A machine works moves dies, machine frames and crates between assembly bays that open off narrow aisles. Forklifts need more room to turn than the aisles give. The works needs a heavy-duty flatbed transport AGV: a battery-driven, driverless cart that carries the load on its flat top along a mapped route. It must leave the aisle sideways into a bay without turning, and be driven by hand from a few metres away for the last stretch.

People walk in the same aisles. The cart must stop for them at full speed and load, and a dead cart must still be movable. The works' fitters have hand tools and an overhead hoist, so battery and electrics must come out without clearing the deck.

It is a middle-priced product: cost matters, but less than a stopped line. The maker is a general machinery builder with machining, sheet metal, welding and painting, and can buy castings, forgings, mouldings, extrusions, springs, heat treatment, printed parts and circuit boards.

| Target or limit | Value |
|---|---|
| Yearly volume | 50 |
| Payload, centred, its centre of mass up to 400 mm above the deck | 2,000 kg |
| Top speed | 1.0 m/s |
| Supply | 48 V battery |
| Work per charge | 8 h, a third of it moving |
| Clear load area | at least 1,750 × 1,050 mm |
| Loading height | at most 760 mm |
| Parking bay, all projections included | 2,350 × 1,500 mm |
| Aisle to be passed | 1.7 m |
| Empty mass, for the hoist | at most 1,100 kg |
| Floor, smooth concrete | ridges to 3 mm; 5 mm high or low under one wheel |
| Surroundings | indoors, dusty, 5 to 35 °C |
| Safety | ISO 3691-4 |

## Design

**What the wheels must carry**

I budget 850 kg for the empty cart. The pieces as drawn add up to nearer 955 kg, an estimate still to be weighed, so I load the running gear with 2,955 kg.

- Steady: 2,955 × 9.81 / 4 = 7.25 kN a wheel.
- Braking at 1.6 m/s²: 4.73 kN acts at about 0.85 m height over a 1.21 m wheelbase. That adds 1.65 kN to each leading wheel, 8.9 kN in all. Aslant, the leading corner takes 9.8 kN, but that wheel does no braking.
- Driving: 3 % rolling drag (870 N) plus 0.5 m/s² (1,480 N) needs 94 N m a wheel at 160 mm radius. Braking needs 190 N m. Aslant, two wheels do all the work and need 133 and 267 N m.

**Getting sideways out of a 1.7 m aisle**

| Choice | Option | Verdict |
|---|---|---|
| Drive | Two driven wheels and castors | A 1,980 × 1,200 mm body sweeps 2.3 m when it turns. It can't turn in the aisle. |
| | Four steered drive wheels | Kinder to the floor, but eight servo axes to buy and monitor |
| | **Four Mecanum wheels** | Four axes and any direction at once. The price is highly loaded rollers and a need for smooth floor. |
| Uneven floor | Rigid wheels | A 5 mm dip unloads a wheel, and a Mecanum cart then pulls off course. |
| | Rocking axle | The motor tails end 76 mm apart, so beam and pivot must go above them, and nothing cushions joints. |
| | **Each wheel sprung** | Four equal modules that bolt on |
| Battery | Lead-acid | 8.6 kWh at half discharge and 35 Wh/kg weighs 245 kg. The cart would reach 1,120 kg. |
| | **Lithium iron phosphate, 51.2 V 150 Ah** | 78 kg |

**Eight rollers that roll as one circle**

The wheel is 320 mm across and 160 wide. Eight barrels stand at 45° on a 125 mm radius. Each hands over to the next 78 mm from its middle, just inside its 80.5 mm half length. The contact therefore wanders 50 mm to either side of the wheel's middle, and everything behind the wheel has to be sized for that.

One roller at a time carries the wheel. The tread is hard polyurethane, 98 Shore A, 15 mm thick in the middle. I estimate 8 to 9 % squeeze there at steady load. The aluminium side plates end at 155 mm radius, which leaves about 3.5 mm to the floor. A softer tread would narrow that gap.

Each roller turns on two sealed needle bearings directly on a hardened 20 mm axle. End thrust runs between a hardened ring and a bronze washer behind an O-ring.

**One axis from wheel to motor**

A 1 kW, 3,000 rpm servo with a 50:1 planetary reducer gives 60 rpm, or 1.0 m/s. Rated torque is 3.2 × 50 × 0.9 = 144 N m against the 133 needed aslant, and the peak is 280 against 267. The reducer is rated at 260 N m and 520 peak.

The reducer's shaft passes on torque only. Two 32010 tapered bearings carry the wheel. Reckoned on their middles, 44 mm apart, the outer one sees 8.9 × 128 / 44 + 190 / 44 = 30 kN at worst, and its static rating is over 80 kN.

**Springs and the overhung wheel**

Each carrier slides on two 40 mm rods, 131 mm inboard of the wheel's middle. While the cart brakes straight ahead, the rods' roots take 8.9 × 181 + 1.19 × 440 = 2,130 N m between them, or 170 MPa in each. The braking force itself adds about 30 MPa in one of them.

Eight springs of 93 N/mm sink 26 mm under the payload. Travel is 32 mm up and 8 mm down from the empty ride height. Laden, 5.6 mm is left for a hump. Hard braking uses that up, so the leading wheels then touch their polyurethane buffers.

**A frame that fits the height**

Wheel axis 160, module 280, top plate 48, pad 22, post 40, beam 100 and deck 8 make 658 mm; the rim tops out at 690.

Two 60 × 100 × 5 tubes run lengthwise over the modules. With the whole payload at mid-span, each sees 9.81 kN × 1.21 m / 4 = 2.97 kN m, or 80 MPa.

**Pieces, materials and processes**

At 50 carts a year, laser and press brake need no tooling. Only the rollers (1,600 a year) and the bearing housings (200) justify moulds or patterns.

| Pieces | Material | Process | What it asks of the shape |
|---|---|---|---|
| Deck, skins, bay, hatches, control tray | S235 | laser, some folded, welded | flat blanks, mostly 3 mm |
| Beams, posts | S355 tube | sawn, welded | vent holes |
| Drive pads | S355 | laser, milled after welding | highest faces of the upturned frame |
| Carriers, top plates | S355 | flame-cut, milled | few set-ups |
| Wheel plates | 6061-T6 | milled | pockets open to the rim |
| Hubs | 6061-T6 | turned, drilled | equal ends |
| Roller cores | S355 | turned | grooves to key the tread |
| Treads | polyurethane rubber | moulded on the core | draft on the end faces |
| Axles, guide rods | hardened shaft steel | turned, ground | plain cylinders |
| Wheel shafts | 42CrMo4 | turned, broached, ground | run-out for the broach |
| Bearing housings | cast iron | sand-cast, turned | 1.5° draft |
| Springs | spring steel | coiled | ground ends |
| Electrical plate | 6061-T6 | laser, tapped | flat |

Motors, reducers, bearings, battery, slides, switchgear, scanners, safety edges and the radio remote are bought.

**Stopping for people**

Two safety scanners at opposite corners look along all four sides. Their beams pass at least 219 mm above the floor, over the lying 200 mm cylinder of ISO 3691-4's test, so both must be mounted lower. With 0.15 s to react, the cart stops in 0.15 + 1² / (2 × 1.6) = 0.46 m. If the motors fail to brake, spring brakes stop it in about 0.67 m, still to be tested. In every direction of travel the protective field must reach 0.9 m from the skin at full speed. The model still has 0.8 m, which is too short: the stop on spring brakes, the scanner bracket and about 0.1 m for the scanner's measuring error add up to 0.67 + 0.085 + 0.1 = 0.86 m. I reckon that the brakes bite after 0.3 s and then slow the laden cart at 1.35 m/s². The same sum then asks for 0.123 + 0.185 = 0.31 m at 0.3 m/s and 0.034 + 0.185 = 0.22 m at the docking speed of 0.1 m/s, so the model's 0.3 and 0.2 m must become 0.35 and 0.23 m. All three must grow further if the tested stop is longer. The price of long fields is that the cart halts sooner for things ahead. Beside its path the field shrinks to 0.15 m, so the guarded width is 1.5 m.

Safety edges catch shins, and low things that stand more than 111 mm high. The navigation scanner's bracket stands 19 mm ahead of the front edge, so that edge can't guard against a flat wall. The scanner fields do, but the override key passes them over, and the bracket could then pin someone's leg. While the key is turned, the safety controller must therefore bar driving forward, straight or aslant, as it does toward a pressed edge. That isn't in the model yet; the cart could still back or sidle out of a tight spot.

A standby battery lifts the brakes while a button is held, so a dead cart can be pushed or towed, against 280 N of drag empty and 870 N laden, besides the gears'.

**Cables and cooling**

Apart from the fan's, all leads from the electrical plate end in eight coded plugs at the left hatch. Motor cables leave the bay through sealed entries and hang in free bows that follow the suspension. A filter fan of 55 m³/h carries off about 200 W at 11 K rise.

**Assembly and service**

1. Weld the frame upside down on the deck and mill the four pads in one setting.
2. Add bay and skins, then paint.
3. Fit harness, scanners and edges. The screws of the end edges go in through the service openings in both ends.
4. Bolt on the drive modules, then the wheels through the arches.
5. Slide in the electrical plate from the left, fit the control tray and the rear cover, put in the battery from the right, and close the hatches.

The battery draws out 560 mm. Its inner flank then stands 5 mm outside the rim's lugs, free for the hoist.

**Check against the brief**

| Target | Verdict |
|---|---|
| 2,000 kg | Beams met: 80 of 355 MPa. Fatigue of the rods at their press fit, at 200 MPa, has to be worked out; roller life to be tested. This is near the top of what such rollers bear, so the cart shouldn't be parked laden for long. How long must be measured and put to the buyer. |
| 1.0 m/s; 48 V | Met ahead and sideways; aslant the wheels allow 0.7 m/s |
| 8 h | To be tested. I estimate 4.3 kWh used of 7.7. |
| Load area | Met: 1,990 × 1,200 mm between the rim's lugs, for 1,750 × 1,050, with the remote off the deck |
| Loading height | Met: 690 of 760 mm |
| Parking bay | Met: 2,131 × 1,332 mm in 2,350 × 1,500 |
| Aisle | 1.5 m with the side fields, but the 0.1 m left a side is no more than the scanner's measuring error: false halts to be tested |
| Empty mass | Met on the 955 kg estimate, for 1,100, though 12 % over my budget |
| 5 mm high or low | Low: met, 8 mm down empty. High: to be tested. Laden, 5.6 mm is left, but springs 2 % too soft use up the margin, and hard braking or a full load 110 mm off centre sideways reaches the buffers. Stiffer springs or more travel must come first. |
| 3 mm ridges | To be tested; 3.5 mm clearance estimated |
| 35 °C, dust | To be tested; cooling air leaves at about 46 °C |
| ISO 3691-4 | Not met yet: the fields must reach 0.9 m for the 0.86 needed, the scanners sit lower, and the override bar driving forward. No cart may run among people until the stop on spring brakes has been measured. The aisle leaves 0.18 m a side, not the standard's 0.5 m; whether the works can mark it as a hazard zone is still to be asked. |
| Cost | Not costed; quotes needed before release |

design.py (build123d, millimetres) builds the pieces and their assembly, and ends with product, the parts list, where each made piece names the folder of its shop programs. Its other words: bodies: what moves as one, the first standing still; joins: how the copies of a body hold; joints: a tree, each at 0 in the pose drawn; stops: copies that meet at the end of a range; couples: gears, screws, belts and cables; rolls: how it runs on the floor; springs: their two ends; cables: drawn only; order: each copy with the way it comes from, and how far; show: about six seconds of the product at work; along: threaded on before the wire is fixed; carries: the load of its use; yearly: how many are made in a year; spec: the ratings, loads, sizes and flows of such a product; drives: what moves each axis; tools: tool points with their payload; unit: two parts of one bought reducer or screw; tolerances: datums, sizes and fits that matter, by piece. Part 1 of 4:

FILE: design.py
"""Heavy-duty flatbed AGV on four sprung Mecanum wheels. The control panel faces -y, the right side +x."""

from functools import cache
from math import copysign, cos, radians, sin, sqrt, tan

from build123d import *


# ---------------------------------------------------------------- deck and skins
LENGTH, WIDTH, HEIGHT = 2000, 1220, 690
RIM_H, RIM_T, GATE_L, LUG_L = 40, 5, 222, 30
DECK_T, DECK_Z = 8, HEIGHT - RIM_H
DECK_TOP = DECK_Z + DECK_T
BODY_X, BODY_Y, SKIRT_Z = 600, 990, 110  # half width, half length, lower edge
SHEET, BEND_R = 3, 3
INNER_X = BODY_X - SHEET
CREASE_Z, LEAN = 524, 10  # the front skin leans back above the crease
AXLE_Y, ARCH_R, ARCH_FOOT_R = 605, 200, 35
WINDOW_L, WINDOW_H, WINDOW_R, WINDOW_Z = 220, 88, 18, 542
NOTCH, NOTCH_H, NOTCH_Z = 80, 130, 227  # for a corner scanner
HATCH_Z, HATCH_FRAME, DOOR, DOOR_GAP = 387, (490, 396), (440, 352), 3
HATCH_CUTOUT = [side + 2 * DOOR_GAP for side in DOOR]
HATCH_OPENING, HATCH_R, HATCH_SEAT, HATCH_SEAT_T = (400, 310), 12, (470, 382), 6  # a flat seat behind the skin
GASKET_W, GASKET_T, GASKET_STOP = 8, 6, (12, 6.4, 4)  # spacers stop the foam at a third of squeeze
DOOR_OUT = GASKET_STOP[2] - SHEET  # the door's inner face, from the skin's outer one
DOOR_RIB, DOOR_RIB_H, DOOR_RIB_R, DOOR_RIB_SEAM = (389, 299), 15, 12, 1  # along its middle line; the foam bows the ribbed door by 0.25 at most
HATCH_SCREWS = [(u * 208, v * 164) for u in (-1, 1) for v in (-1, 1)]
CLINCH_HOLE = 8.7  # for an M6 self-clinching nut
CHARGE_AT = (296, 330)  # the charging socket is in the left skin
LAMP_X, LAMP_UP = 458, 38  # up the slope from the crease
REAR_LAMP_Z, REAR_ROW = 562, {"override": -320, "reset": -230, "rear stop": -150, "buzzer": 150, "release": 320}  # controls between the rear lamps
EDGE_Z, EDGE_H, EDGE_OUT, EDGE_CAP, END_EDGE_L, SIDE_EDGE_L = 137, 52, 66, 5, 1090, 720
EDGE_RAIL = (36, 10)
END_EDGE_SCREWS, SIDE_EDGE_SCREWS, EDGE_LEAD = (-480, -160, 160, 480), (-320, 0, 320), -260
CABLE_HOLE, GLAND_HOLE, GLAND_PITCH = 12, 16.5, 1.5  # M16 glands
BUMPER_BAR = (60, 8)  # stiffens each end skin behind its safety edge

# ---------------------------------------------------------------- control tray and scanners
TRAY_Z, TRAY_FRAME, TRAY_OPENING, TRAY_TILT = 338, (590, 344), (520, 278), 10
TRAY_CUTOUT = (546, 304)  # the service opening in both end skins
TRAY_SCREWS = [(u * 279, v * 156) for u in (-1, 1) for v in (-1, 1)]
TRAY_DEPTH = TRAY_OPENING[1] * tan(radians(TRAY_TILT))
SCREEN_AT, GAUGE_AT, STOP_AT, ISOLATOR_AT = (-120, 148), (130, 190), (70, 102), (190, 102)  # across, and up the panel
SCREEN, SCREEN_CUTOUT, SCREEN_DEPTH = (226, 163), (215, 152), 33  # 7-inch panel standard
SCREEN_CLAMP_X, SCREEN_CLAMP_Y, SCREEN_GASKET_T, SCREEN_GAP = 85, 55, 2, 1.35
GAUGE_HOLE, BUTTON_HOLE, LAMP_HOLE = 52.5, 22.5, 16.5  # 52 mm instrument, 22 mm button (IEC 60947-5-1), M16 stem
ISOLATOR_SCREW_X, ISOLATOR_THREAD = 29, 15
THIN = 2  # sheet of the screen clamps and the panel box
CHEEK_H, CHEEK_BACK, BOX_PLAY, DRAIN_D = TRAY_OPENING[1] + 4 * SHEET, 30, 0.5, 5
PANEL_BOX = (TRAY_OPENING[0] + 2 * SHEET + BOX_PLAY, CHEEK_H + 2 * BOX_PLAY, 140)  # inside width and height, and depth behind the front skin
CHEEK_SCREWS = [(18 + up * tan(radians(TRAY_TILT)), up) for up in (60, 220)]  # behind the panel
BOX_SEAL = (TRAY_OPENING[0], 8, 4.5)  # foam on the frame's back; the box's roof and floor squeeze it by a third
ISOLATOR_WAY, ISOLATOR_HOLE, PANEL_WAY, BOX_HOLE = (ISOLATOR_AT[0], 282), 62, (-110, 400), 46  # x and z of the entries in the box's back
BRACKET_W, BRACKET_H, BRACKET_NOSE, EAR_X, EAR_R, WINGS = 76, 100, 35, 43, 11, (106, 50)  # the nose reaches past the scanner's axis
NAVIGATION_OUT, CORNER_OUT = 50, 66  # a scanner's axis from its mount; at the corners it stands 5 outside both skins, and looks along them
NAVIGATION_EARS, CORNER_EARS = [[(u * EAR_X, y) for u in (-1, 1) for y in rows] for rows in ((28, 81), (20,))]
SCANNER_SCREW_X, SCANNER_LEAD_Y, SCANNER_PLUG_L, PLUG_HOLE = 20, 22, 42, 20  # the hole passes an M12 plug
MOUNT_W, MOUNT_T, MOUNT_FOOT, NAVIGATION_Z, CORNER_Z = 120, 6, 516, 545, 188
CORNER_PLATE_W, CORNER_PLATE_H = (NOTCH - SHEET) * sqrt(2), 160

# ---------------------------------------------------------------- Mecanum wheel; z runs outward from its middle
WHEEL_R, WHEEL_W, TRACK = 160, 160, 1016
FACE = WHEEL_W / 2
PLATE_D, PLATE_T, PLATE_EDGE, RECESS_D, RECESS_DEPTH = 310, 32, 3, 216, 3
SPIGOT_D, HUB_D, HUB_BORE, HUB_DEPTH, WEB_T = 134, 176, 112, 55, 22
WAIST_D, WAIST_L, WAIST_RAMP = 170, 16, 10  # lets grit out from under the rollers
BOLT_R, BOLT_SEAT_D, BOLT_SEAT_DEPTH, DOWEL_D, DOWEL_ANGLE = 80, 14, 11.5, 8, 112.5
HUB_TAP_DEPTH, HUB_DOWEL_DEPTH, DOWEL_PRESS, DOWEL_PLAY = 21, 12, 0.03, 0.05
ROLLERS, ROLLER_ANGLE, ROLLER_CIRCLE = 8, 45, 125
TREAD_R, TREAD_END_R, TREAD_HALF = WHEEL_R - ROLLER_CIRCLE, 23.5, 80.5  # the barrels together roll as a circle, and hand over before their ends
SEAT, NUT_SEAT, NUT_POCKET_D, AXLE_WASHER = 84.5, 93, 25, (24, 10.5, 3)  # along a roller's axis; nuts and washers stay inside the plates' rim
NEEDLE_BORE, NEEDLE_D, NEEDLE_W, NEEDLE_SUNK = 20, 26, 20, 0.5  # HK2020-2RS needle bearings, sealed on both sides
AXLE_HOLE, AXLE_PLAY, AXLE_DRAW, AXLE_HALF = NEEDLE_BORE, 0.04, 0.1, 109  # the nuts draw each plate in so far, and then seat on the axle
AXLE_D, AXLE_SHOULDER = AXLE_HOLE - AXLE_PLAY, NUT_SEAT - AXLE_DRAW
# Each end's thrust runs in grease, behind an O-ring: a hardened stainless ring on the roller, an oil-filled bronze washer in the plate.
THRUST_D, THRUST_BORE, THRUST_T, THRUST_PLAY, END_PLAY = 27, 20.2, 2, 0.1, 0.15  # the play is at each end of a roller once its nuts are tight
RING_D, RING_BORE, RING_T, RING_SPIGOT, RING_PLAY, RING_EDGE = 32, 20.6, 1.1, 2.5, 0.04, 0.3
O_RING_BORE, O_RING_CORD, O_RING_FLOOR, O_RING_DEPTH = 28, 2, SEAT - 0.5, 1.2  # squeezed 10 to 25 % over the whole end play
O_RING_SEAT_D, RING_FACE = O_RING_BORE + 2 * O_RING_CORD + THRUST_PLAY, SEAT - THRUST_T - AXLE_DRAW - END_PLAY
CORE_D, CORE_END_D, CORE_BELT, CORE_NECK, CORE_HALF, CORE_BORE = 40, 30, 40, 56, RING_FACE - RING_T, 23  # from the neck on it is slim, which leaves the tread thick
NEEDLE_SEAT_D, NEEDLE_FLOOR = NEEDLE_D - 0.04, CORE_HALF - RING_SPIGOT - NEEDLE_SUNK - NEEDLE_W
CORE_GROOVES, CORE_GROOVE_W, CORE_GROOVE_DEPTH = (8, 30, 46), 3, 1  # where each begins; they key the tread
POCKETS, POCKET_L = ((51, O_RING_FLOOR - O_RING_DEPTH), (57, 78), (63, 68), (69, 53)), 32  # width, and where it ends along the roller's axis
FLANGE_BOLT_R, FLANGE_BOLTS, CAP_D = 38, 6, 100
REAR_WHEEL_TURN = 18

# ---------------------------------------------------------------- wheel drive, along the same z
HUB_FLOOR = FACE - HUB_DEPTH
FLANGE_Z, FLANGE_T, FLANGE_D = HUB_FLOOR - WEB_T, 15, 100
PILOT_D, PILOT_L, PILOT_PLAY, SPIGOT_PLAY = 50, 12, 0.04, 0.12
BEARING_BORE, BEARING_D, BEARING_W = 50, 80, 20  # 32010 tapered roller bearing
CONE_SEAT_D, CUP_SEAT_D = BEARING_BORE + 0.02, BEARING_D - 0.04
OUTER_BEARING_Z, INNER_BEARING_Z = -44, -88
SEAL_BORE, SEAL_W, HOUSING_NOSE = 60, 8, -14
SHAFT_END, SHAFT_RELIEF_D, KEYWAY_L = -106, 40, 56
SHOULDER_R = 1  # at both shoulders of the shaft; the most that a 32010 cone's corner clears
LOCKNUT_W, LOCKNUT_PITCH = 11, 1.5
DRIVE_D, KEY_W, KEY_H, KEY_L, KEY_Z, KEYWAY_DEPTH = 32, 10, 8, 40, -78, 3.3  # DIN 6885 key
DRIVE_BORE = DRIVE_D + 0.06
HOUSING_D, HOUSING_SHOULDER_D, HOUSING_FLANGE_D, HOUSING_FLANGE_T, HOUSING_SPIGOT_L = 100, 72, 170, 14, 8
CAST_DRAFT, CAST_FILLET = 1.5, 5
HOUSING_BOLT_R, HOUSING_BOLTS, HOUSING_SEAT_DEPTH = 73, 6, 8
CARRIER_FACE, CARRIER_T, CARRIER_SKIM, EAR_T = -98, 22, 2, 70
REGISTER_D, REDUCER_BOLT_R, REDUCER_FLANGE_T, REDUCER_L = 110, 65, 12, 165  # 120 mm planetary reducer
MOTOR_SIDE, MOTOR_PILOT, MOTOR_BOLT_R, MOTOR_SHAFT, MOTOR_FLANGE_T = 80, 70, 45, 19, 8  # 80 mm servo flange
MOTOR_KEY = (6, 21, 22, 6)  # floor of its seat, middle, length and width
STATOR_L, BRAKE_L, ENCODER_L, RATIO = 120, 35, 30, 50
MOTOR_PLUGS = {"power": (0, 56, -100), "brake": (0, 52, -137), "encoder": (0, 50, -170)}

# ---------------------------------------------------------------- suspension; y runs up from the wheel's axis
TRAVEL, DROOP = 32, 8
CARRIER_W, CHANNEL_W, CARRIER_FOOT, CARRIER_HEAD, CARRIER_SPAN, EAR_FOOT, EAR_HEAD = 190, 194, -88, 223, 368, -30, 170
CARRIER_WINDOW, CARRIER_WINDOW_Y = (110, 90, 20), 132
# The rods take the overhung wheel's tilt: 1,050 N m each at full load and peak torque, or 170 MPa. Their press fit, 140 MPa, stays shut under it.
ROD_D, ROD_PLAY, ROD_PRESS, ROD_X, ROD_Z, ROD_SOCKET, ROD_THREAD_L, KNOCK_OUT_D = 40, 0.04, 0.06, 140, -131, 44, 34, 20
ROD_SEAT_D = ROD_D - ROD_PLAY - ROD_PRESS
# The bushes stand 174 apart under an overhang of 131: greased, they rub with 15 % of the wheel's load.
BUSH_D, BUSH_PRESS, BUSH_L, BUSH_FLANGE_D, BUSH_FLANGE_T = 48, 0.08, 30, 53, 8
BUSH_BORE = ROD_D + 0.12  # closes by 0.07 when pressed in
WIPER_D, WIPER_W = 47, 4
SPOT_FACE_D, SPOT_FACE_DEPTH = 80, 2
EAR_MIDDLE, EAR_BACK = (EAR_FOOT + EAR_HEAD) / 2, CARRIER_FACE + CARRIER_SKIM - EAR_T
TOOLING_HOLES = [(u * 106, EAR_MIDDLE + y) for u in (-1, 1) for y in (-80, 0, 80)]
GREASE_Y = 20  # the nipples stand on the ears' ends, and look out between wheel and arch
TOP_Y, TOP_PLATE, PAD_R = 280, (420, 140, 48), 10
SPRING_D, SPRING_WIRE, SPRING_COILS, SPRING_FREE, SPRING_SEAT_D, SPRING_SEAT_DEPTH = 75, 10, 4, 122, 77, 3
SPRING_L = TOP_Y + SPRING_SEAT_DEPTH - EAR_HEAD
ROD_SHOULDER = EAR_FOOT - BUSH_FLANGE_T - DROOP
ROD_L = TOP_Y + ROD_SOCKET - ROD_SHOULDER
STOP_WASHER_D, STOP_WASHER_T = 56, 6
BUFFER_D, BUFFER_X, BUFFER_H, BUFFER_TAP_DEPTH = 20, 60, TOP_Y - CARRIER_HEAD - TRAVEL, 20
BUFFER_Z = CARRIER_FACE - CARRIER_T / 2
MODULE_SCREWS = [(u * 190, v * 48) for u in (-1, 1) for v in (-1, 1)]
MODULE_DOWELS, MODULE_DOWEL_D = [(-190, 0), (190, 0)], 12

# ---------------------------------------------------------------- frame and battery bay
BEAM_W, BEAM_H, TUBE_WALL, TUBE_R, BEAM_L, VENT_D = 60, 100, 5, 8, 1900, 6
BEAM_X, BEAM_Z = TRACK / 2 + ROD_Z, DECK_Z - BEAM_H
CROSS_BEAM_L, POST_Y, PAD_T = 2 * BEAM_X - BEAM_W, 140, 22
PAD_Z = WHEEL_R + TOP_Y + TOP_PLATE[2]
POST_L = BEAM_Z - PAD_Z - PAD_T
LIFT_T, LIFT_EYE_D, LIFT_EYE = 10, 30, (563, 546)
BAY_Y, FLOOR_Z = 350, 233
BATTERY, BATTERY_X = (470, 320, 280), 295
BATTERY_SCREWS, BATTERY_EYES = [(u * 180, v * 110) for u in (-1, 1) for v in (-1, 1)], [(-150, 0), (150, 0)]
BATTERY_PLUGS = {name: (245, 130, 255 - 35 * k) for k, name in enumerate(("plus", "minus", "charge plus", "charge minus"))} | {"data": (245, -130, 250)}
DRAWER_L, DRAWER_INSIDE, DRAWER_H, DRAWER_GAP = 560, 332, 80, 10  # drawn out its whole length, the battery stands clear of the rim for a hoist
SLIDE_H, SLIDE_W, SLIDE_WEB, SLIDE_INNER_H, SLIDE_SCREWS = 76, 19, 8, 52, [(x, 0) for x in (-250, -80, 80, 250)]
DRAWER_Z = FLOOR_Z + SHEET + DRAWER_GAP
SLIDE_Y, SLIDE_Z = DRAWER_INSIDE / 2 + SHEET, DRAWER_Z + DRAWER_H - SLIDE_H / 2
FRAME_SCREWS = [(u * 250, v * 150) for u in (-1, 1) for v in (-1, 1)]
GROMMET_HOLE, GROMMET_LIP = 56, 4
POWER_WAY, MOTOR_WAY, SIGNAL_WAY = (-50, 470), (-160, 430), (-245, 470)  # x and z of the cable ways
# Each cable's place in its way, and its diameter
POWER_SLOTS = {"out": (9, 0, 10), "back": (-9, 0, 10)}
MOTOR_SLOTS = {(u, plug): (u * 7, z, d) for u in (-1, 1) for plug, z, d in (("power", -12, 10), ("brake", 0, 4), ("encoder", 12, 6))}
FRONT_SLOTS, REAR_SLOTS = [{name: (pitch * (k - (len(row) - 1) / 2), pitch * (1 - n), 5) for n, row in enumerate(rows) for k, name in enumerate(row) if name} for pitch, rows in (
    (12, (("lamp 1", "lamp 2", "front scanner"), ("navigation", None, "gauge"), ("front edge", "screen", "front stop"))),
    (11, (("rear scanner", "lamp 3", "rear stop", None), ("lamp 4", "override", "antenna", None), ("release", "reset", "buzzer", "rear edge"))))]
ISOLATOR_SLOTS = {"out": (20, 0, 10), "back": (-20, 0, 10)}
PANEL_SLOTS = {name: (12 * (k - 1), 0, 5) for k, name in enumerate(("screen", "front stop", "gauge"))}
FAN_AT, OUTLET_AT, FAN_FRAME, FAN_HOLE, FAN_DEPTH, FILTER_DEPTH = (-115, -60), (115, 60), 148, 124, 58, 16  # in the left door, where the mats change from outside; air comes in low and leaves high
FLOOR_WAYS, DRAINS = [(u * 520, EDGE_LEAD) for u in (1, -1)], [(0, v * 320) for v in (-1, 1)]
HANGER_W, HANGER_H = 90, 125
CABLE_BAR, CABLE_BAR_Y, LANE_PITCH = (1000, 40, 4), 840, 6  # leads that cross an end compartment are tied side by side under it
MAIN_FUSE_AT, STANDBY_AT, STANDBY = (-470, 240), (-420, -285), (56, 120, 100)  # on the floor, each side of the left hatch

# ---------------------------------------------------------------- plug panel: every lead of the electrical plate ends here, facing the left hatch
PLUG_PANEL, PLUG_PANEL_X, CONNECTOR_PITCH = (430, 105), -380, 52
CONNECTOR_CUTOUT, CONNECTOR_NOSE, CONNECTOR_SCREWS, CONNECTOR_BACK, CONNECTOR_OUT = (30, 66), (34, 70, 18), [(0, -41), (0, 41)], 16, 52
CONNECTOR_LATCH = (0.7, 20, 3, 10)  # how far each lug stands out, its width and height, and where it begins
MOTOR_PINS = {"power": (0, -20), "brake": (0, 0), "encoder": (0, 12), "speed": (0, 24)}
SIGNAL_PINS = [(u * 8, 11 * (2.5 - row)) for row in range(6) for u in (-1, 1)]
PINS = {  # from front to rear; the numbers are the motors'
    "bay": dict(zip(("right edge", "left edge", "data", "standby"), SIGNAL_PINS[::3])),
    "front": dict(zip(("lamp 2", "lamp 1", "front scanner", "navigation", "gauge", "front edge", "front stop", "screen"), SIGNAL_PINS[2:])),
    3: MOTOR_PINS, 0: MOTOR_PINS, "power": {"plus": (0, 16), "minus": (0, -12)}, 1: MOTOR_PINS, 2: MOTOR_PINS,
    "rear": dict(zip(("rear scanner", "lamp 3", "rear stop", "override", "lamp 4", "antenna", "release", "reset", "buzzer", "rear edge", "pilot"), SIGNAL_PINS))}
CONNECTOR_X = {name: CONNECTOR_PITCH * ((len(PINS) - 1) / 2 - k) for k, name in enumerate(PINS)}

# ---------------------------------------------------------------- electrical plate; x and y as in the vehicle
PANEL, PANEL_X, SKID_Y = (570, 380, 6), -297, 145
SKID = (PANEL[0], 20, 10)
PANEL_TOP, PANEL_END, SKID_SCREW_X = FLOOR_Z + SKID[2] + PANEL[2], PANEL_X + PANEL[0] / 2, 12 - SKID[0] / 2
PANEL_SCREWS, PANEL_SLOT = [(PANEL_X + SKID_SCREW_X, v * SKID_Y) for v in (-1, 1)], 6  # just inside the hatch
# The far end wedges under two ramps. They take 1.4 more or less height, by which the plate stops up to 3 sooner or later in its slots.
CATCH_W, CATCH_RAMP, CATCH_SLOPE, CATCH_GAP, CATCH_PLAY = 50, 35, 25, 7, 1
TONGUE, TONGUE_LEAD = (20, 2 * (SKID_Y - CATCH_PLAY) - CATCH_W), 10  # steers the plate between the catches
FOOT_T = 4  # the units' mounting feet
CONTROL_FUSE_AT, DRIVE_FUSES_AT = (-505, 125), (-445, 125)  # both at the hatch
PRECHARGE_AT, CONTACTORS_AT = (-50, 80), ((-50, -70), (-50, 10))
BAR_AT, BAR_PITCH = (-120, 0), 24
DRIVERS_AT = ((-185, -97), (-185, 97), (-245, 97), (-245, -97))
BOARD_AT, COMPUTER_AT = (-345, -95), (-345, 95)
RAIL_AT, RAIL_L, RAIL_H = (-500, -65), 240, 7.5
SAFETY_Y, BRAKE_RELAY_Y, RECEIVER_Y, CONVERTER_Y = -135, -66, -20, 25
FEET = {**dict.fromkeys(("Main fuse", "Control fuse", "Drive fuses"), [(0, -50), (0, 50)]), "Precharge module": [(-36, 0), (36, 0)], "Contactor": [(-35, 0), (35, 0)],
        "Bus bar": [(0, -108), (0, 108)], "Servo driver": [(0, -82), (0, 82)], "Computer": [(-40, -77), (40, 77)], "Top hat rail": [(0, -113), (0, 113)], "Standby battery": [(0, -66), (0, 66)]}
CONTACTOR_H, CONTACTOR_STUD_Y, LINK_W, LUG_REACH, LUG_H = 66, 14, 20, 18, 24
DRIVER_PLUGS = {"plus": (9, -58), "minus": (-9, -58), "bus in": (0, -32), "bus out": (0, -12), "encoder": (0, 22), "power": (0, 57)}
BOARD, BOARD_POST_H, BOARD_PLUG_H = (100, 160, 1.6), 10, 8
BOARD_HOLES = [(u * 45, v * 75) for u in (-1, 1) for v in (-1, 1)]
BOARD_PLUGS = {"safety": (-41, -53), "receiver": (-41, -26), "buzzer": (-41, -6), "lamp 4": (-41, 10), "lamp 3": (-41, 26), "fan": (-41, 42), "supply": (-41, 58),
               "lamp 1": (41, -62), "lamp 2": (41, -46), "screen": (41, -27), "drivers": (41, 0), "battery": (41, 27), "computer": (41, 54)}

REMOTE_AT, REMOTE_SEAM, REMOTE_TOP = (-461, -746), 66, 78

PITCH = {3: 0.5, 4: 0.7, 5: 0.8, 6: 1, 8: 1.25, 10: 1.5, 12: 1.75, 16: 2, 20: 2.5}
CLEAR = {3: 3.4, 4: 4.5, 5: 5.5, 6: 6.6, 8: 9, 10: 11, 12: 13.5, 16: 17.5, 20: 21}
LEAD_IN = 0.8
UP, DOWN = (Align.CENTER, Align.CENTER, Align.MIN), (Align.CENTER, Align.CENTER, Align.MAX)
FLIP = Rot(180, 0, 0)


# ================================================================ sketches and features
def half_section(*points):
    """The half section, as (r, z), of a round piece."""
    with BuildSketch(Plane.XZ) as section:
        Polygon(*points, align=None)
    return section.sketch


def folded(points, thickness, radius):
    """The side view, as (y, z) of its middle line, of a folded strip."""
    with BuildSketch(Plane.YZ) as section:
        with BuildLine():
            FilletPolyline(*points, radius=radius + thickness / 2)
        trace(line_width=thickness)
    return section.sketch


def circle_of(radius, count, start=0):
    return [(radius * cos(radians(start + 360 * k / count)), radius * sin(radians(start + 360 * k / count))) for k in range(count)]


def tap_core(d, depth):
    """The depth of the tap drill under a blind thread."""
    return depth + 3 * PITCH[d]


def blind_thread(d, depth):
    Hole(d / 2, depth)
    Hole((d - PITCH[d]) / 2, tap_core(d, depth))


def corners(shape, *places):
    return [min(shape.vertices(), key=lambda v: (Vector(v) - Vector(p)).length) for p in places]


def place(origin, x=(1, 0, 0), z=(0, 0, 1)):
    return Plane(origin=origin, x_dir=x, z_dir=z).location


def flat_bar(length, width, thickness):
    with BuildPart() as bar:
        Box(length, width, thickness, align=UP)
    return bar.part


def frame_tube(length, height):
    """Rectangular tube along z, with a vent for welding."""
    with BuildPart() as tube:
        with BuildSketch():
            RectangleRounded(BEAM_W, height, TUBE_R)
            RectangleRounded(BEAM_W - 2 * TUBE_WALL, height - 2 * TUBE_WALL, TUBE_R - TUBE_WALL, mode=Mode.SUBTRACT)
        extrude(amount=length / 2, both=True)
        with Locations(Plane.YZ.offset(BEAM_W / 2)):
            Hole(VENT_D / 2, 2 * TUBE_WALL)
    return tube.part


def washer(outside, bore, thickness):
    with BuildPart() as ring:
        Cylinder(outside / 2, thickness, align=UP)
        Hole(bore / 2)
    return ring.part


# ================================================================ deck, frame and bay
@cache
def make_deck():
    return flat_bar(WIDTH - 2 * RIM_T, LENGTH - 2 * RIM_T, DECK_T)


SIDE_RIM_L = (LENGTH - 2 * RIM_T - GATE_L) / 2


@cache
def make_end_rim():
    return flat_bar(WIDTH, RIM_H, RIM_T)


@cache
def make_side_rim():
    return flat_bar(SIDE_RIM_L, RIM_H, RIM_T)


@cache
def make_middle_rim():
    return flat_bar(GATE_L, RIM_H, RIM_T)


@cache
def make_rim_lug():
    return flat_bar(LUG_L, LUG_L, RIM_T)


@cache
def make_long_beam():
    return frame_tube(BEAM_L, BEAM_H)


@cache
def make_beam_cap():
    with BuildPart() as cap:
        with BuildSketch():
            RectangleRounded(BEAM_W - TUBE_WALL, BEAM_H - TUBE_WALL, TUBE_R - TUBE_WALL / 2)
        extrude(amount=SHEET)
    return cap.part


@cache
def make_cross_beam():
    return frame_tube(CROSS_BEAM_L, BEAM_H)


@cache
def make_post():
    return frame_tube(POST_L, BEAM_W)


@cache
def make_drive_pad():
    with BuildPart() as pad:
        with BuildSketch():
            RectangleRounded(*TOP_PLATE[:2], PAD_R)
        extrude(amount=PAD_T)
        with Locations(*MODULE_SCREWS):
            Hole(16 / 2)
        with Locations(*MODULE_DOWELS):
            Hole((MODULE_DOWEL_D + DOWEL_PLAY) / 2)
    return pad.part


@cache
def make_lifting_plate():
    """Stands on the drive pad under the long beam; its edge divides the window and its eye takes a shackle."""
    foot, sill, low, high = PAD_Z + PAD_T, PAD_Z + 4, WINDOW_Z - WINDOW_H / 2 + 0.5, WINDOW_Z + WINDOW_H / 2 - 0.5
    with BuildPart() as plate:
        with BuildSketch():
            Polygon((BEAM_X - BEAM_W / 2, foot), (BEAM_X + TOP_PLATE[1] / 2, foot), (BEAM_X + TOP_PLATE[1], sill), (INNER_X, sill), (INNER_X, low), (BODY_X, low),
                    (BODY_X, high), (INNER_X, high), (INNER_X, DECK_Z), (BEAM_X + BEAM_W / 2, DECK_Z), (BEAM_X + BEAM_W / 2, BEAM_Z), (BEAM_X - BEAM_W / 2, BEAM_Z), align=None)
            with Locations(LIFT_EYE):
                Circle(LIFT_EYE_D / 2, mode=Mode.SUBTRACT)
        extrude(amount=LIFT_T)
    return plate.part


ON_FLOOR = {name: [Pos(at) * Rot(0, 0, 90)] for name, at in (("Main fuse", MAIN_FUSE_AT), ("Standby battery", STANDBY_AT))}
FLOOR_HOLES = [tuple((at * Pos(foot)).position)[:2] for name, (at,) in ON_FLOOR.items() for foot in FEET[name]]


@cache
def make_bay():
    """Floor and both bulkheads of the battery bay, folded from one sheet. Its underside is z = 0."""
    foot, middle = FLOOR_Z - SHEET, BAY_Y - SHEET / 2
    with BuildPart() as bay:
        extrude(folded([(-middle, DECK_Z - foot), (-middle, SHEET / 2), (middle, SHEET / 2), (middle, DECK_Z - foot)], SHEET, BEND_R), amount=INNER_X, both=True)
        with BuildSketch(Plane.XZ):
            with Locations((-BEAM_X, DECK_Z - foot), (BEAM_X, DECK_Z - foot)):
                Rectangle(BEAM_W + 1, 2 * BEAM_H)
            with Locations(*[(x, z - foot) for x, z in (MOTOR_WAY, SIGNAL_WAY)]):
                Circle(GROMMET_HOLE / 2)
        extrude(amount=BAY_Y, both=True, mode=Mode.SUBTRACT)
        with Locations(Plane.XZ.offset(BAY_Y)), Locations((POWER_WAY[0], POWER_WAY[1] - foot)):
            Hole(GROMMET_HOLE / 2, 2 * SHEET)
        with Locations((-INNER_X, 0), (INNER_X, 0)):  # room for the hatches' seats
            Box(2 * HATCH_SEAT_T, HATCH_SEAT[0] + 1, SHEET, align=UP, mode=Mode.SUBTRACT)
        with Locations(*FLOOR_HOLES):
            Hole(4 / 2, 2 * SHEET)
        with Locations(*[(BATTERY_X + x, y) for x, y in FRAME_SCREWS]):
            Hole(CLEAR[6] / 2, 2 * SHEET)
        with Locations(*DRAINS):
            Hole(DRAIN_D / 2, 2 * SHEET)
        with Locations(*FLOOR_WAYS):
            Hole(GLAND_HOLE / 2, 2 * SHEET)
    return bay.part


def drawer_channel(inside, height, holes, hole_d):
    """A folded channel with the slides' holes about halfway up its walls. Its underside is z = 0."""
    middle = (inside + SHEET) / 2
    with BuildPart() as channel:
        extrude(folded([(-middle, height), (-middle, SHEET / 2), (middle, SHEET / 2), (middle, height)], SHEET, BEND_R), amount=DRAWER_L / 2, both=True)
        with Locations(*holes):
            Hole(hole_d / 2, 2 * SHEET)
        with Locations(Plane.XZ), Locations((0, height - SLIDE_H / 2)), Locations(*SLIDE_SCREWS):
            Hole(CLEAR[6] / 2, inside)
    return channel.part


@cache
def make_battery_tray():
    """The drawer that the battery is screwed to."""
    return drawer_channel(DRAWER_INSIDE, DRAWER_H, BATTERY_SCREWS, CLEAR[8])


@cache
def make_drawer_frame():
    return drawer_channel(2 * (SLIDE_Y + SLIDE_W), DRAWER_Z + DRAWER_H - FLOOR_Z, FRAME_SCREWS, CLINCH_HOLE)


@cache
def make_skid():
    """The electrical plate slides in on two of these, which also lead its heat into the floor."""
    with BuildPart() as skid:
        Box(*SKID, align=UP)
        with Locations((SKID_SCREW_X, 0)):
            Hole(6 / 2)
    return skid.part


@cache
def make_plate_catch():
    """Stands on the bay's floor, with y up and z toward the hatch; its ramp presses the plate's edge down on the skid."""
    slope = radians(CATCH_SLOPE)
    knee = SKID[2] + PANEL[2] + SHEET / 2 / cos(slope) - (CATCH_GAP + SHEET / 2) * tan(slope)
    with BuildPart() as catch:
        extrude(folded([(0, SHEET / 2), (knee, SHEET / 2), (knee + CATCH_RAMP * sin(slope), SHEET / 2 + CATCH_RAMP * cos(slope))], SHEET, BEND_R), amount=CATCH_W / 2, both=True)
    return catch.part


SOCKET_HOLES = [(x + u, v) for x in CONNECTOR_X.values() for u, v in CONNECTOR_SCREWS]


@cache
def make_plug_panel():
    """Hangs under the left long beam; the electrical plate slides in beneath it."""
    with BuildPart() as panel:
        with BuildSketch() as outline:
            Rectangle(*PLUG_PANEL)
            fillet(outline.vertices().group_by(Axis.Y)[0], 10)
            with GridLocations(CONNECTOR_PITCH, 0, len(PINS), 1):
                RectangleRounded(*CONNECTOR_CUTOUT, 2, mode=Mode.SUBTRACT)
            with Locations(*SOCKET_HOLES):
                Circle(4 / 2, mode=Mode.SUBTRACT)
        extrude(amount=SHEET)
    return panel.part


@cache
def make_cable_bar():
    return flat_bar(*CABLE_BAR)


@cache
def make_bumper_bar():
    return flat_bar(2 * INNER_X, *BUMPER_BAR)


@cache
def make_cable_hanger():
    with BuildPart() as hanger:
        with BuildSketch() as outline:
            Rectangle(HANGER_W, HANGER_H, align=(Align.CENTER, Align.MAX))
            fillet(outline.vertices().group_by(Axis.Y)[0], 30)
            with Locations((0, SIGNAL_WAY[1] - BEAM_Z)):
                Circle(GROMMET_HOLE / 2, mode=Mode.SUBTRACT)
        extrude(amount=SHEET)
    return hanger.part


# ================================================================ skins, hatches and control tray
LEAN_BACK = (DECK_Z - CREASE_Z) * tan(radians(LEAN))
SLOPE = Pos(0, CREASE_Z, SHEET) * Rot(-LEAN, 0, 0)  # the outside of the front skin's leaning part


def side_skin(notch_end, sockets=()):
    """Drawn with x along the vehicle and y up; notch_end is the end that has a corner scanner."""
    with BuildPart() as skin:
        with BuildSketch() as outline:
            Polygon((-BODY_Y, SKIRT_Z), (BODY_Y, SKIRT_Z), (BODY_Y, DECK_Z), (LEAN_BACK - BODY_Y, DECK_Z), (-BODY_Y, CREASE_Z), align=None)
            with Locations((-AXLE_Y, WHEEL_R - ARCH_R), (AXLE_Y, WHEEL_R - ARCH_R)):
                SlotCenterToCenter(2 * ARCH_R, 2 * ARCH_R, rotation=90, mode=Mode.SUBTRACT)
            fillet(corners(outline, *[(u * AXLE_Y + v * ARCH_R, SKIRT_Z) for u in (-1, 1) for v in (-1, 1)]), ARCH_FOOT_R)
            with Locations((-AXLE_Y, WINDOW_Z), (AXLE_Y, WINDOW_Z)):
                RectangleRounded(WINDOW_L, WINDOW_H, WINDOW_R, mode=Mode.SUBTRACT)
            with Locations((notch_end * BODY_Y, NOTCH_Z)):
                Rectangle(2 * NOTCH, NOTCH_H, mode=Mode.SUBTRACT)
            with Locations((0, HATCH_Z)):
                RectangleRounded(*HATCH_CUTOUT, 2, mode=Mode.SUBTRACT)
            for at in sockets:
                with Locations(at):
                    Circle(GAUGE_HOLE / 2, mode=Mode.SUBTRACT)
            with Locations(*[(x, EDGE_Z) for x in SIDE_EDGE_SCREWS]):
                Circle(CLEAR[5] / 2, mode=Mode.SUBTRACT)
            with Locations((EDGE_LEAD, EDGE_Z)):
                Circle(CABLE_HOLE / 2, mode=Mode.SUBTRACT)
        extrude(amount=SHEET)
    return skin.part


@cache
def make_right_skin():
    return side_skin(-1)


@cache
def make_left_skin():
    return side_skin(1, [CHARGE_AT])


def end_skin_cuts(lead):
    """What front and rear skin share: the service opening, the scanner's notch and the holes of the safety edge, whose cable is at x = lead."""
    with BuildSketch() as cuts:
        with Locations((0, TRAY_Z)):
            RectangleRounded(*TRAY_CUTOUT, 8)
            with Locations(*TRAY_SCREWS):
                Circle(CLINCH_HOLE / 2)
        with Locations((BODY_X, NOTCH_Z)):
            Rectangle(2 * NOTCH, NOTCH_H)
        with Locations(*[(x, EDGE_Z) for x in END_EDGE_SCREWS]):
            Circle(CLEAR[5] / 2)
        with Locations((lead, EDGE_Z)):
            Circle(CABLE_HOLE / 2)
    return cuts.sketch


@cache
def make_front_skin():
    """Drawn with y up and z outward."""
    knee = CREASE_Z - SHEET / 2 * tan(radians(LEAN / 2))
    top = DECK_Z - SHEET / 2 * sin(radians(LEAN))
    with BuildPart() as skin:
        extrude(folded([(SKIRT_Z, SHEET / 2), (knee, SHEET / 2), (top, SHEET / 2 - (top - knee) * tan(radians(LEAN)))], SHEET, BEND_R), amount=INNER_X, both=True)
        extrude(end_skin_cuts(EDGE_LEAD), amount=SHEET, mode=Mode.SUBTRACT)
        with Locations(SLOPE):
            with Locations((-LAMP_X, LAMP_UP), (LAMP_X, LAMP_UP)):
                Hole(LAMP_HOLE / 2, 2 * SHEET)
        with Locations((0, MOUNT_FOOT)):  # the scanner's mount stands flush in this gap
            Box(MOUNT_W + 0.5, DECK_Z, 4 * LEAN_BACK, align=(Align.CENTER, Align.MIN, Align.CENTER), mode=Mode.SUBTRACT)
    return skin.part


@cache
def make_rear_skin():
    with BuildPart() as skin:
        with BuildSketch():
            with Locations((0, SKIRT_Z)):
                Rectangle(2 * INNER_X, DECK_Z - SKIRT_Z, align=(Align.CENTER, Align.MIN))
            with Locations((-LAMP_X, REAR_LAMP_Z), (0, REAR_LAMP_Z), (LAMP_X, REAR_LAMP_Z)):
                Circle(LAMP_HOLE / 2, mode=Mode.SUBTRACT)
            with Locations(*[(x, REAR_LAMP_Z) for x in REAR_ROW.values()]):
                Circle(BUTTON_HOLE / 2, mode=Mode.SUBTRACT)
        extrude(amount=SHEET)
        extrude(end_skin_cuts(-EDGE_LEAD), amount=SHEET, mode=Mode.SUBTRACT)
    return skin.part


def scanner_plate(width, foot, head, ears):
    """An upright plate that takes a scanner bracket with its shelf at y = 0."""
    with BuildPart() as plate:
        with Locations((0, (foot + head) / 2)):
            Box(width, head - foot, MOUNT_T, align=UP)
        with Locations(*ears):
            Hole(5 / 2)
        with Locations((0, SCANNER_LEAD_Y)):
            Hole(PLUG_HOLE / 2)
    return plate.part


@cache
def make_scanner_mount():
    return scanner_plate(MOUNT_W, MOUNT_FOOT - NAVIGATION_Z, DECK_Z - NAVIGATION_Z, NAVIGATION_EARS)


@cache
def make_corner_plate():
    return scanner_plate(CORNER_PLATE_W, NOTCH_Z - CORNER_Z - CORNER_PLATE_H / 2 + 20, NOTCH_Z - CORNER_Z + CORNER_PLATE_H / 2, CORNER_EARS)


def scanner_bracket(axis, ears, wings=None):
    """Back with ears, a shelf under the scanner and a hood over it; y is up and z outward."""
    out = axis + BRACKET_NOSE
    with BuildPart() as bracket:
        extrude(folded([(SHEET / 2, out), (SHEET / 2, SHEET / 2), (BRACKET_H - SHEET / 2, SHEET / 2), (BRACKET_H - SHEET / 2, out)], SHEET, BEND_R), amount=BRACKET_W / 2, both=True)
        with BuildSketch():
            with Locations(*[(0, y) for x, y in ears if x > 0]):
                SlotCenterToCenter(2 * EAR_X, 2 * EAR_R)
        extrude(amount=SHEET)
        if wings:
            with BuildSketch(Plane.XZ):
                with Locations((0, axis + 3)):
                    RectangleRounded(*wings, 6)
                    with GridLocations(wings[0] - 20, 0, 2, 1):
                        RectangleRounded(10, wings[1] - 16, 2, mode=Mode.SUBTRACT)
            extrude(amount=-SHEET)
        chamfer(bracket.edges().filter_by(Axis.Y).group_by(Axis.Z)[-1].group_by(Axis.Y)[-1], 12)
        with Locations(*ears):
            Hole(CLEAR[5] / 2, 2 * SHEET)
        with Locations((0, SCANNER_LEAD_Y)):
            Hole(CLEAR[16] / 2, 2 * SHEET)
        with Locations(Plane.XZ), Locations((-SCANNER_SCREW_X, axis), (SCANNER_SCREW_X, axis)):
            Hole(CLEAR[4] / 2, 2 * SHEET)
    return bracket.part


@cache
def make_navigation_bracket():
    return scanner_bracket(NAVIGATION_OUT, NAVIGATION_EARS)


@cache
def make_corner_bracket():
    return scanner_bracket(CORNER_OUT, CORNER_EARS, WINGS)


def window_frame(outside, inside, radius, thickness, screws=()):
    with BuildPart() as frame:
        with BuildSketch():
            RectangleRounded(*outside, radius)
            if inside:
                RectangleRounded(*inside, 2, mode=Mode.SUBTRACT)
            if screws:
                with Locations(*screws):
                    Circle(CLEAR[6] / 2, mode=Mode.SUBTRACT)
        extrude(amount=thickness)
    return frame.part


@cache
def make_hatch_frame():
    return window_frame(HATCH_FRAME, HATCH_CUTOUT, 3, SHEET)


@cache
def make_hatch_seat():
    """Welded behind the skin, which it keeps flat; it takes the gasket and the door's screws."""
    with BuildPart() as seat:
        with BuildSketch():
            RectangleRounded(*HATCH_SEAT, 6)
            RectangleRounded(*HATCH_OPENING, HATCH_R, mode=Mode.SUBTRACT)
            with Locations(*HATCH_SCREWS):
                Circle(6 / 2, mode=Mode.SUBTRACT)
        extrude(amount=HATCH_SEAT_T)
    return seat.part


@cache
def make_hatch_door():
    return window_frame(DOOR, None, 3, SHEET, HATCH_SCREWS)


@cache
def make_vent_door():
    with BuildPart() as door:
        add(make_hatch_door())
        with Locations(FAN_AT, OUTLET_AT):
            Box(FAN_HOLE, FAN_HOLE, SHEET, align=UP, mode=Mode.SUBTRACT)
    return door.part


@cache
def make_door_rib():
    """A hoop of flat bar on edge, behind the door and just inside the gasket."""
    with BuildPart() as rib:
        with BuildSketch():
            RectangleRounded(*[side + SHEET for side in DOOR_RIB], DOOR_RIB_R + SHEET / 2)
            RectangleRounded(*[side - SHEET for side in DOOR_RIB], DOOR_RIB_R - SHEET / 2, mode=Mode.SUBTRACT)
            with Locations((-DOOR_RIB[0] / 2, 0)):
                Rectangle(2 * SHEET, DOOR_RIB_SEAM, mode=Mode.SUBTRACT)
        extrude(amount=DOOR_RIB_H)
    return rib.part


@cache
def make_hatch_gasket():
    """Narrow, so that it doesn't bow the door; an ear closes round each screw."""
    with BuildPart() as gasket:
        with BuildSketch():
            RectangleRounded(*[side + 2 * GASKET_W for side in HATCH_OPENING], HATCH_R + GASKET_W - 4)
            RectangleRounded(*HATCH_OPENING, HATCH_R, mode=Mode.SUBTRACT)
            with Locations(*HATCH_SCREWS):
                Circle(GASKET_STOP[0] / 2 + 5)
                Circle(GASKET_STOP[0] / 2, mode=Mode.SUBTRACT)
        extrude(amount=GASKET_T)
    return gasket.part


@cache
def make_service_cover():
    """Opens the rear compartment, as the control tray does the front one."""
    return window_frame(TRAY_FRAME, None, 10, SHEET, TRAY_SCREWS)


@cache
def make_tray_frame():
    return window_frame(TRAY_FRAME, TRAY_OPENING, 10, SHEET, TRAY_SCREWS)


@cache
def make_tray_panel():
    """The sloping instrument panel, with its top folded forward. Its back is z = 0 and y runs up the slope."""
    tilt = radians(TRAY_TILT)
    knee = TRAY_OPENING[1] / cos(tilt) + SHEET / 2 * tan(radians(45 + TRAY_TILT / 2))
    lip = TRAY_DEPTH + SHEET / 2 * tan(radians(45 + TRAY_TILT / 2))
    with BuildPart() as panel:
        extrude(folded([(0, SHEET / 2), (knee, SHEET / 2), (knee - lip * sin(tilt), SHEET / 2 + lip * cos(tilt))], SHEET, BEND_R), amount=TRAY_OPENING[0] / 2, both=True)
        with BuildSketch():
            with Locations(SCREEN_AT):
                RectangleRounded(*SCREEN_CUTOUT, 2)
            with Locations(GAUGE_AT):
                Circle(GAUGE_HOLE / 2)
            with Locations(STOP_AT, ISOLATOR_AT):
                Circle(BUTTON_HOLE / 2)
            with Locations(ISOLATOR_AT), GridLocations(2 * ISOLATOR_SCREW_X, 0, 2, 1):
                Circle(CLEAR[5] / 2)
        extrude(amount=SHEET, mode=Mode.SUBTRACT)
    return panel.part


@cache
def make_tray_cheek():
    """x runs inward from the frame and y up from the opening's lower edge. Behind the panel it carries the box."""
    foot = (TRAY_OPENING[1] - CHEEK_H) / 2
    with BuildPart() as cheek:
        with BuildSketch():
            Polygon((0, foot), (CHEEK_BACK, foot), (TRAY_DEPTH + CHEEK_BACK, foot + CHEEK_H), (0, foot + CHEEK_H), align=None)
            with Locations(*CHEEK_SCREWS):
                Circle(5 / 2, mode=Mode.SUBTRACT)
        extrude(amount=SHEET)
    return cheek.part


@cache
def make_panel_box():
    """Floor, back and roof of the cover that closes the control tray from behind, and comes out with it. The outside of its back is z = 0, and y is up."""
    width, height, depth = PANEL_BOX
    middle = (height + THIN) / 2
    with BuildPart() as box:
        extrude(folded([(-middle, depth), (-middle, THIN / 2), (middle, THIN / 2), (middle, depth)], THIN, THIN), amount=width / 2, both=True)
        for (x, z), d in ((ISOLATOR_WAY, ISOLATOR_HOLE), (PANEL_WAY, BOX_HOLE)):
            with Locations((x, z - TRAY_Z)):
                Hole(d / 2, 2 * THIN)
        with Locations(Plane.XZ.offset(middle)), Locations((0, depth / 2)):
            Hole(DRAIN_D / 2, 2 * THIN)
    return box.part


@cache
def make_box_side():
    _, height, depth = PANEL_BOX
    with BuildPart() as side:
        Box(depth, height + 2 * THIN, THIN, align=UP)
        with Locations(*[(x - SHEET - depth / 2, y - TRAY_OPENING[1] / 2) for x, y in CHEEK_SCREWS]):
            Hole(CLEAR[5] / 2)
    return side.part


@cache
def make_screen_clamp():
    """A yoke across the screen's back, whose legs bear on the panel."""
    middle, leg = SCREEN_CUTOUT[1] / 2 + 6, SCREEN_DEPTH - SCREEN_GAP - SHEET + THIN
    with BuildPart() as clamp:
        extrude(folded([(-middle, leg), (-middle, THIN / 2), (middle, THIN / 2), (middle, leg)], THIN, THIN), amount=10, both=True)
        with Locations((0, -SCREEN_CLAMP_Y), (0, SCREEN_CLAMP_Y)):
            Hole(CLEAR[4] / 2)
    return clamp.part


# ================================================================ Mecanum wheel
def roller_frames(hand):
    """Each roller's place in its wheel: z along its axle toward the outer plate, x away from the hub."""
    return [Rot(0, 0, 360 * k / ROLLERS) * Pos(ROLLER_CIRCLE, 0, 0) * Rot(-hand * ROLLER_ANGLE, 0, 0) for k in range(ROLLERS)]


PLATE_BOLTS, PLATE_DOWELS = circle_of(BOLT_R, ROLLERS), circle_of(BOLT_R, 2, DOWEL_ANGLE)
SHAFT_BOLTS = circle_of(FLANGE_BOLT_R, FLANGE_BOLTS)
PLATE_BACK = FACE - PLATE_T

def wheel_plate(hand):
    """The outer plate of a wheel; turned over, it is the inner one."""
    rim, bore = PLATE_D / 2, SPIGOT_D / 2
    with BuildPart() as plate:
        revolve(half_section((bore + LEAD_IN, PLATE_BACK), (rim, PLATE_BACK), (rim, FACE - PLATE_EDGE), (rim - PLATE_EDGE, FACE), (RECESS_D / 2 + RECESS_DEPTH, FACE),
                             (RECESS_D / 2, FACE - RECESS_DEPTH), (bore, FACE - RECESS_DEPTH), (bore, PLATE_BACK + LEAD_IN)), Axis.Z)
        with Locations((0, 0, FACE)):
            with Locations(*PLATE_BOLTS):
                CounterBoreHole(CLEAR[8] / 2, BOLT_SEAT_D / 2, BOLT_SEAT_DEPTH)
            with Locations(*PLATE_DOWELS):
                Hole((DOWEL_D + DOWEL_PLAY) / 2)
        frames = [Plane(at) for at in roller_frames(hand)]
        for width, end in POCKETS:  # open to the rim, so that a roller can be laid in
            with BuildSketch(*[frame.offset(end) for frame in frames]):
                SlotCenterPoint((POCKET_L / 2, 0), (0, 0), width)
            extrude(amount=-40, mode=Mode.SUBTRACT)
        for floor, d in ((O_RING_FLOOR, O_RING_SEAT_D), (SEAT, THRUST_D + THRUST_PLAY)):
            with Locations(*[frame.offset(floor) for frame in frames]):
                Cylinder(d / 2, THRUST_T, align=DOWN, mode=Mode.SUBTRACT)
        with Locations(*[frame.offset(NUT_SEAT) for frame in frames]):
            Cylinder(NUT_POCKET_D / 2, 40, align=UP, mode=Mode.SUBTRACT)
            CounterSinkHole(AXLE_HOLE / 2, AXLE_HOLE / 2 + 0.3, NUT_SEAT - SEAT + 1, 90)
    return plate.part


@cache
def make_right_hand_plate():
    return wheel_plate(1)


@cache
def make_left_hand_plate():
    return wheel_plate(-1)


@cache
def make_hub():
    spigot, bore, c = (SPIGOT_D - SPIGOT_PLAY) / 2, HUB_BORE / 2, LEAD_IN
    barrel = [(HUB_D / 2, PLATE_BACK), (HUB_D / 2, WAIST_L / 2 + WAIST_RAMP), (WAIST_D / 2, WAIST_L / 2)]
    with BuildPart() as hub:
        revolve(half_section((PILOT_D / 2, HUB_FLOOR), (PILOT_D / 2, FLANGE_Z + c), (PILOT_D / 2 + c, FLANGE_Z), (bore, FLANGE_Z), (bore, 2 - FACE), (bore + 2, -FACE), (spigot - c, -FACE),
                             (spigot, c - FACE), (spigot, -PLATE_BACK), *[(r, -z) for r, z in barrel], *reversed(barrel), (spigot, PLATE_BACK), (spigot, FACE - c), (spigot - c, FACE),
                             (bore + 2, FACE), (bore, FACE - 2), (bore, HUB_FLOOR)), Axis.Z)
        with Locations(Pos(0, 0, PLATE_BACK), FLIP * Pos(0, 0, PLATE_BACK)):
            with Locations(*PLATE_BOLTS):
                blind_thread(8, HUB_TAP_DEPTH)
            with Locations(*PLATE_DOWELS):
                Hole((DOWEL_D - DOWEL_PRESS) / 2, HUB_DOWEL_DEPTH + 0.4)
                Hole(DOWEL_D / 2 - 0.1, HUB_DOWEL_DEPTH + 1)
        with Locations(*SHAFT_BOLTS):
            Hole(CLEAR[10] / 2)
    return hub.part


@cache
def make_hub_cap():
    """Spreads the six screws' load on the aluminium web and closes the hollow shaft."""
    with BuildPart() as cap:
        Cylinder(CAP_D / 2, SHEET, align=UP)
        with Locations(*SHAFT_BOLTS):
            Hole(CLEAR[10] / 2)
    return cap.part


def core_radius(z):
    return CORE_D / 2 - (CORE_D - CORE_END_D) / 2 * max(min(z, CORE_NECK) - CORE_BELT / 2, 0) / (CORE_NECK - CORE_BELT / 2)


def groove_floor(z):
    return round(core_radius(z + CORE_GROOVE_W) - CORE_GROOVE_DEPTH, 1)


def core_outside(end):
    """The core's outline with its grooves, as (r, z) from z = end down to -end."""
    half = [(CORE_D / 2, CORE_BELT / 2), (CORE_END_D / 2, CORE_NECK), (CORE_END_D / 2, end)]
    for z in CORE_GROOVES:
        half += [(core_radius(z), z), (groove_floor(z), z), (groove_floor(z), z + CORE_GROOVE_W), (core_radius(z + CORE_GROOVE_W), z + CORE_GROOVE_W)]
    half.sort(key=lambda point: point[1])
    return [*reversed(half), *[(r, -z) for r, z in half]]


@cache
def make_roller_core():
    """Each end takes a needle bearing, and then a thrust ring."""
    seat = NEEDLE_SEAT_D / 2
    bore = [(CORE_BORE / 2, NEEDLE_FLOOR), (seat, NEEDLE_FLOOR), (seat, CORE_HALF - 0.3), (seat + 0.3, CORE_HALF)]
    with BuildPart() as core:
        revolve(half_section(*bore, *core_outside(CORE_HALF), *[(r, -z) for r, z in reversed(bore)]), Axis.Z)
    return core.part


@cache
def make_thrust_ring():
    """Its spigot is bonded into the core, whose end is z = 0; its ground face runs on thrust washer and O-ring."""
    bore, spigot, c = RING_BORE / 2, (NEEDLE_SEAT_D - RING_PLAY) / 2, RING_EDGE
    with BuildPart() as ring:
        revolve(half_section((bore, -RING_SPIGOT), (spigot - c, -RING_SPIGOT), (spigot, c - RING_SPIGOT), (spigot, 0), (RING_D / 2, 0), (RING_D / 2, RING_T), (bore, RING_T)), Axis.Z)
    return ring.part


@cache
def make_roller_tread():
    """15 thick in the middle, 13.7 at 60 from it and 9.2 where it hands over. A laden wheel's 7.3 kN squeeze it by 8 to 9 % in the middle and 12 to 14 % there."""
    with BuildPart() as tread:
        with BuildSketch(Plane.XZ):
            with BuildLine():
                ThreePointArc((TREAD_END_R, -TREAD_HALF), (TREAD_R, 0), (TREAD_END_R, TREAD_HALF))
                Polyline((TREAD_END_R, TREAD_HALF), *core_outside(TREAD_HALF + 0.5), (TREAD_END_R, -TREAD_HALF))  # the end faces have draft
            make_face()
        revolve(axis=Axis.Z)
    return tread.part


@cache
def make_roller_axle():
    """The needles' race. It passes through both plates, and its shoulders take the nuts' preload off the aluminium."""
    r = AXLE_D / 2
    half = [(0, AXLE_HALF), (4, AXLE_HALF), (5, AXLE_HALF - 1), (5, AXLE_SHOULDER), (r - 0.5, AXLE_SHOULDER), (r, AXLE_SHOULDER - 1)]  # M10 ends
    with BuildPart() as axle:
        revolve(half_section(*half, *[(x, -z) for x, z in reversed(half)]), Axis.Z)
    return axle.part


@cache
def make_axle_washer():
    return washer(*AXLE_WASHER)


# ================================================================ wheel drive
HOUSING_HOLES, REDUCER_HOLES, MOTOR_HOLES = circle_of(HOUSING_BOLT_R, HOUSING_BOLTS), circle_of(REDUCER_BOLT_R, 4, 45), circle_of(MOTOR_BOLT_R, 4, 45)
THREAD_RELIEF = (47.6, INNER_BEARING_Z - 2, INNER_BEARING_Z + 1)  # diameter, from, to


@cache
def make_wheel_shaft():
    crest, seat, pilot, c = BEARING_BORE / 2, CONE_SEAT_D / 2, (PILOT_D - PILOT_PLAY) / 2, LEAD_IN
    shoulder, back, nose = OUTER_BEARING_Z + BEARING_W, FLANGE_Z - FLANGE_T, FLANGE_Z + PILOT_L
    neck, neck_from, neck_to = THREAD_RELIEF
    with BuildPart() as shaft:
        revolve(half_section((DRIVE_BORE / 2 + c, SHAFT_END), (crest - 1.2, SHAFT_END), (crest, SHAFT_END + 1.2), (crest, neck_from), (neck / 2, neck_from), (neck / 2, neck_to), (seat, neck_to),
                             (seat, shoulder), (SEAL_BORE / 2 - c, shoulder), (SEAL_BORE / 2, shoulder + 2 * c), (SEAL_BORE / 2, back), (FLANGE_D / 2, back), (FLANGE_D / 2, FLANGE_Z),
                             (pilot, FLANGE_Z), (pilot, nose - c), (pilot - c, nose), (SHAFT_RELIEF_D / 2, nose), (SHAFT_RELIEF_D / 2, SHAFT_END + KEYWAY_L),
                             (DRIVE_BORE / 2, SHAFT_END + KEYWAY_L), (DRIVE_BORE / 2, SHAFT_END + c)), Axis.Z)
        fillet([shaft.edges().filter_by(GeomType.CIRCLE).filter_by_position(Axis.Z, z, z).sort_by(SortBy.RADIUS)[0] for z in (shoulder, back)], SHOULDER_R)
        with Locations((0, 0, SHAFT_END)):
            Box(DRIVE_D / 2 + KEYWAY_DEPTH, KEY_W, KEYWAY_L, align=(Align.MIN, Align.CENTER, Align.MIN), mode=Mode.SUBTRACT)
        with Locations(*SHAFT_BOLTS):
            Hole(10 / 2)
    return shaft.part


def barrel_radius(z):
    return HOUSING_D / 2 + (HOUSING_NOSE - z) * tan(radians(CAST_DRAFT))


@cache
def make_bearing_housing():
    """The barrel and the flange's front stay as cast."""
    bore, spigot, c = CUP_SEAT_D / 2, (REGISTER_D - SPIGOT_PLAY) / 2, LEAD_IN
    end, top = CARRIER_FACE - HOUSING_SPIGOT_L, CARRIER_FACE + HOUSING_FLANGE_T
    with BuildPart() as housing:
        revolve(half_section((bore + c, end), (spigot - c, end), (spigot, end + c), (spigot, CARRIER_FACE), (HOUSING_FLANGE_D / 2, CARRIER_FACE), (HOUSING_FLANGE_D / 2, top), (barrel_radius(top), top),
                             (HOUSING_D / 2, HOUSING_NOSE), (bore + c, HOUSING_NOSE), (bore, HOUSING_NOSE - c), (bore, OUTER_BEARING_Z),
                             (HOUSING_SHOULDER_D / 2, OUTER_BEARING_Z), (HOUSING_SHOULDER_D / 2, INNER_BEARING_Z + BEARING_W), (bore, INNER_BEARING_Z + BEARING_W), (bore, end + c)), Axis.Z)
        fillet(housing.edges().filter_by(GeomType.CIRCLE).filter_by_position(Axis.Z, top, top).sort_by(SortBy.RADIUS)[0], CAST_FILLET)
        with Locations(*[(x, y, top) for x, y in HOUSING_HOLES]):
            CounterBoreHole(CLEAR[8] / 2, BOLT_SEAT_D / 2, HOUSING_SEAT_DEPTH)
    return housing.part


GREASE_POINTS = [place((u * CARRIER_SPAN / 2, GREASE_Y, ROD_Z), (0, 0, 1), (u, 0, 0)) for u in (-1, 1)]


def carrier_outline(z=0):
    with BuildSketch(Plane.XY.offset(z)) as outline:
        with Locations((0, CARRIER_FOOT)):
            Rectangle(CARRIER_W, CARRIER_HEAD - CARRIER_FOOT, align=(Align.CENTER, Align.MIN))
        chamfer(outline.vertices().group_by(Axis.Y)[0], 40)
        with Locations((0, EAR_MIDDLE)):
            Rectangle(CARRIER_SPAN, EAR_HEAD - EAR_FOOT + 2 * SPOT_FACE_DEPTH)
        with Locations((0, CARRIER_WINDOW_Y)):
            RectangleRounded(*CARRIER_WINDOW, mode=Mode.SUBTRACT)
    return outline.sketch
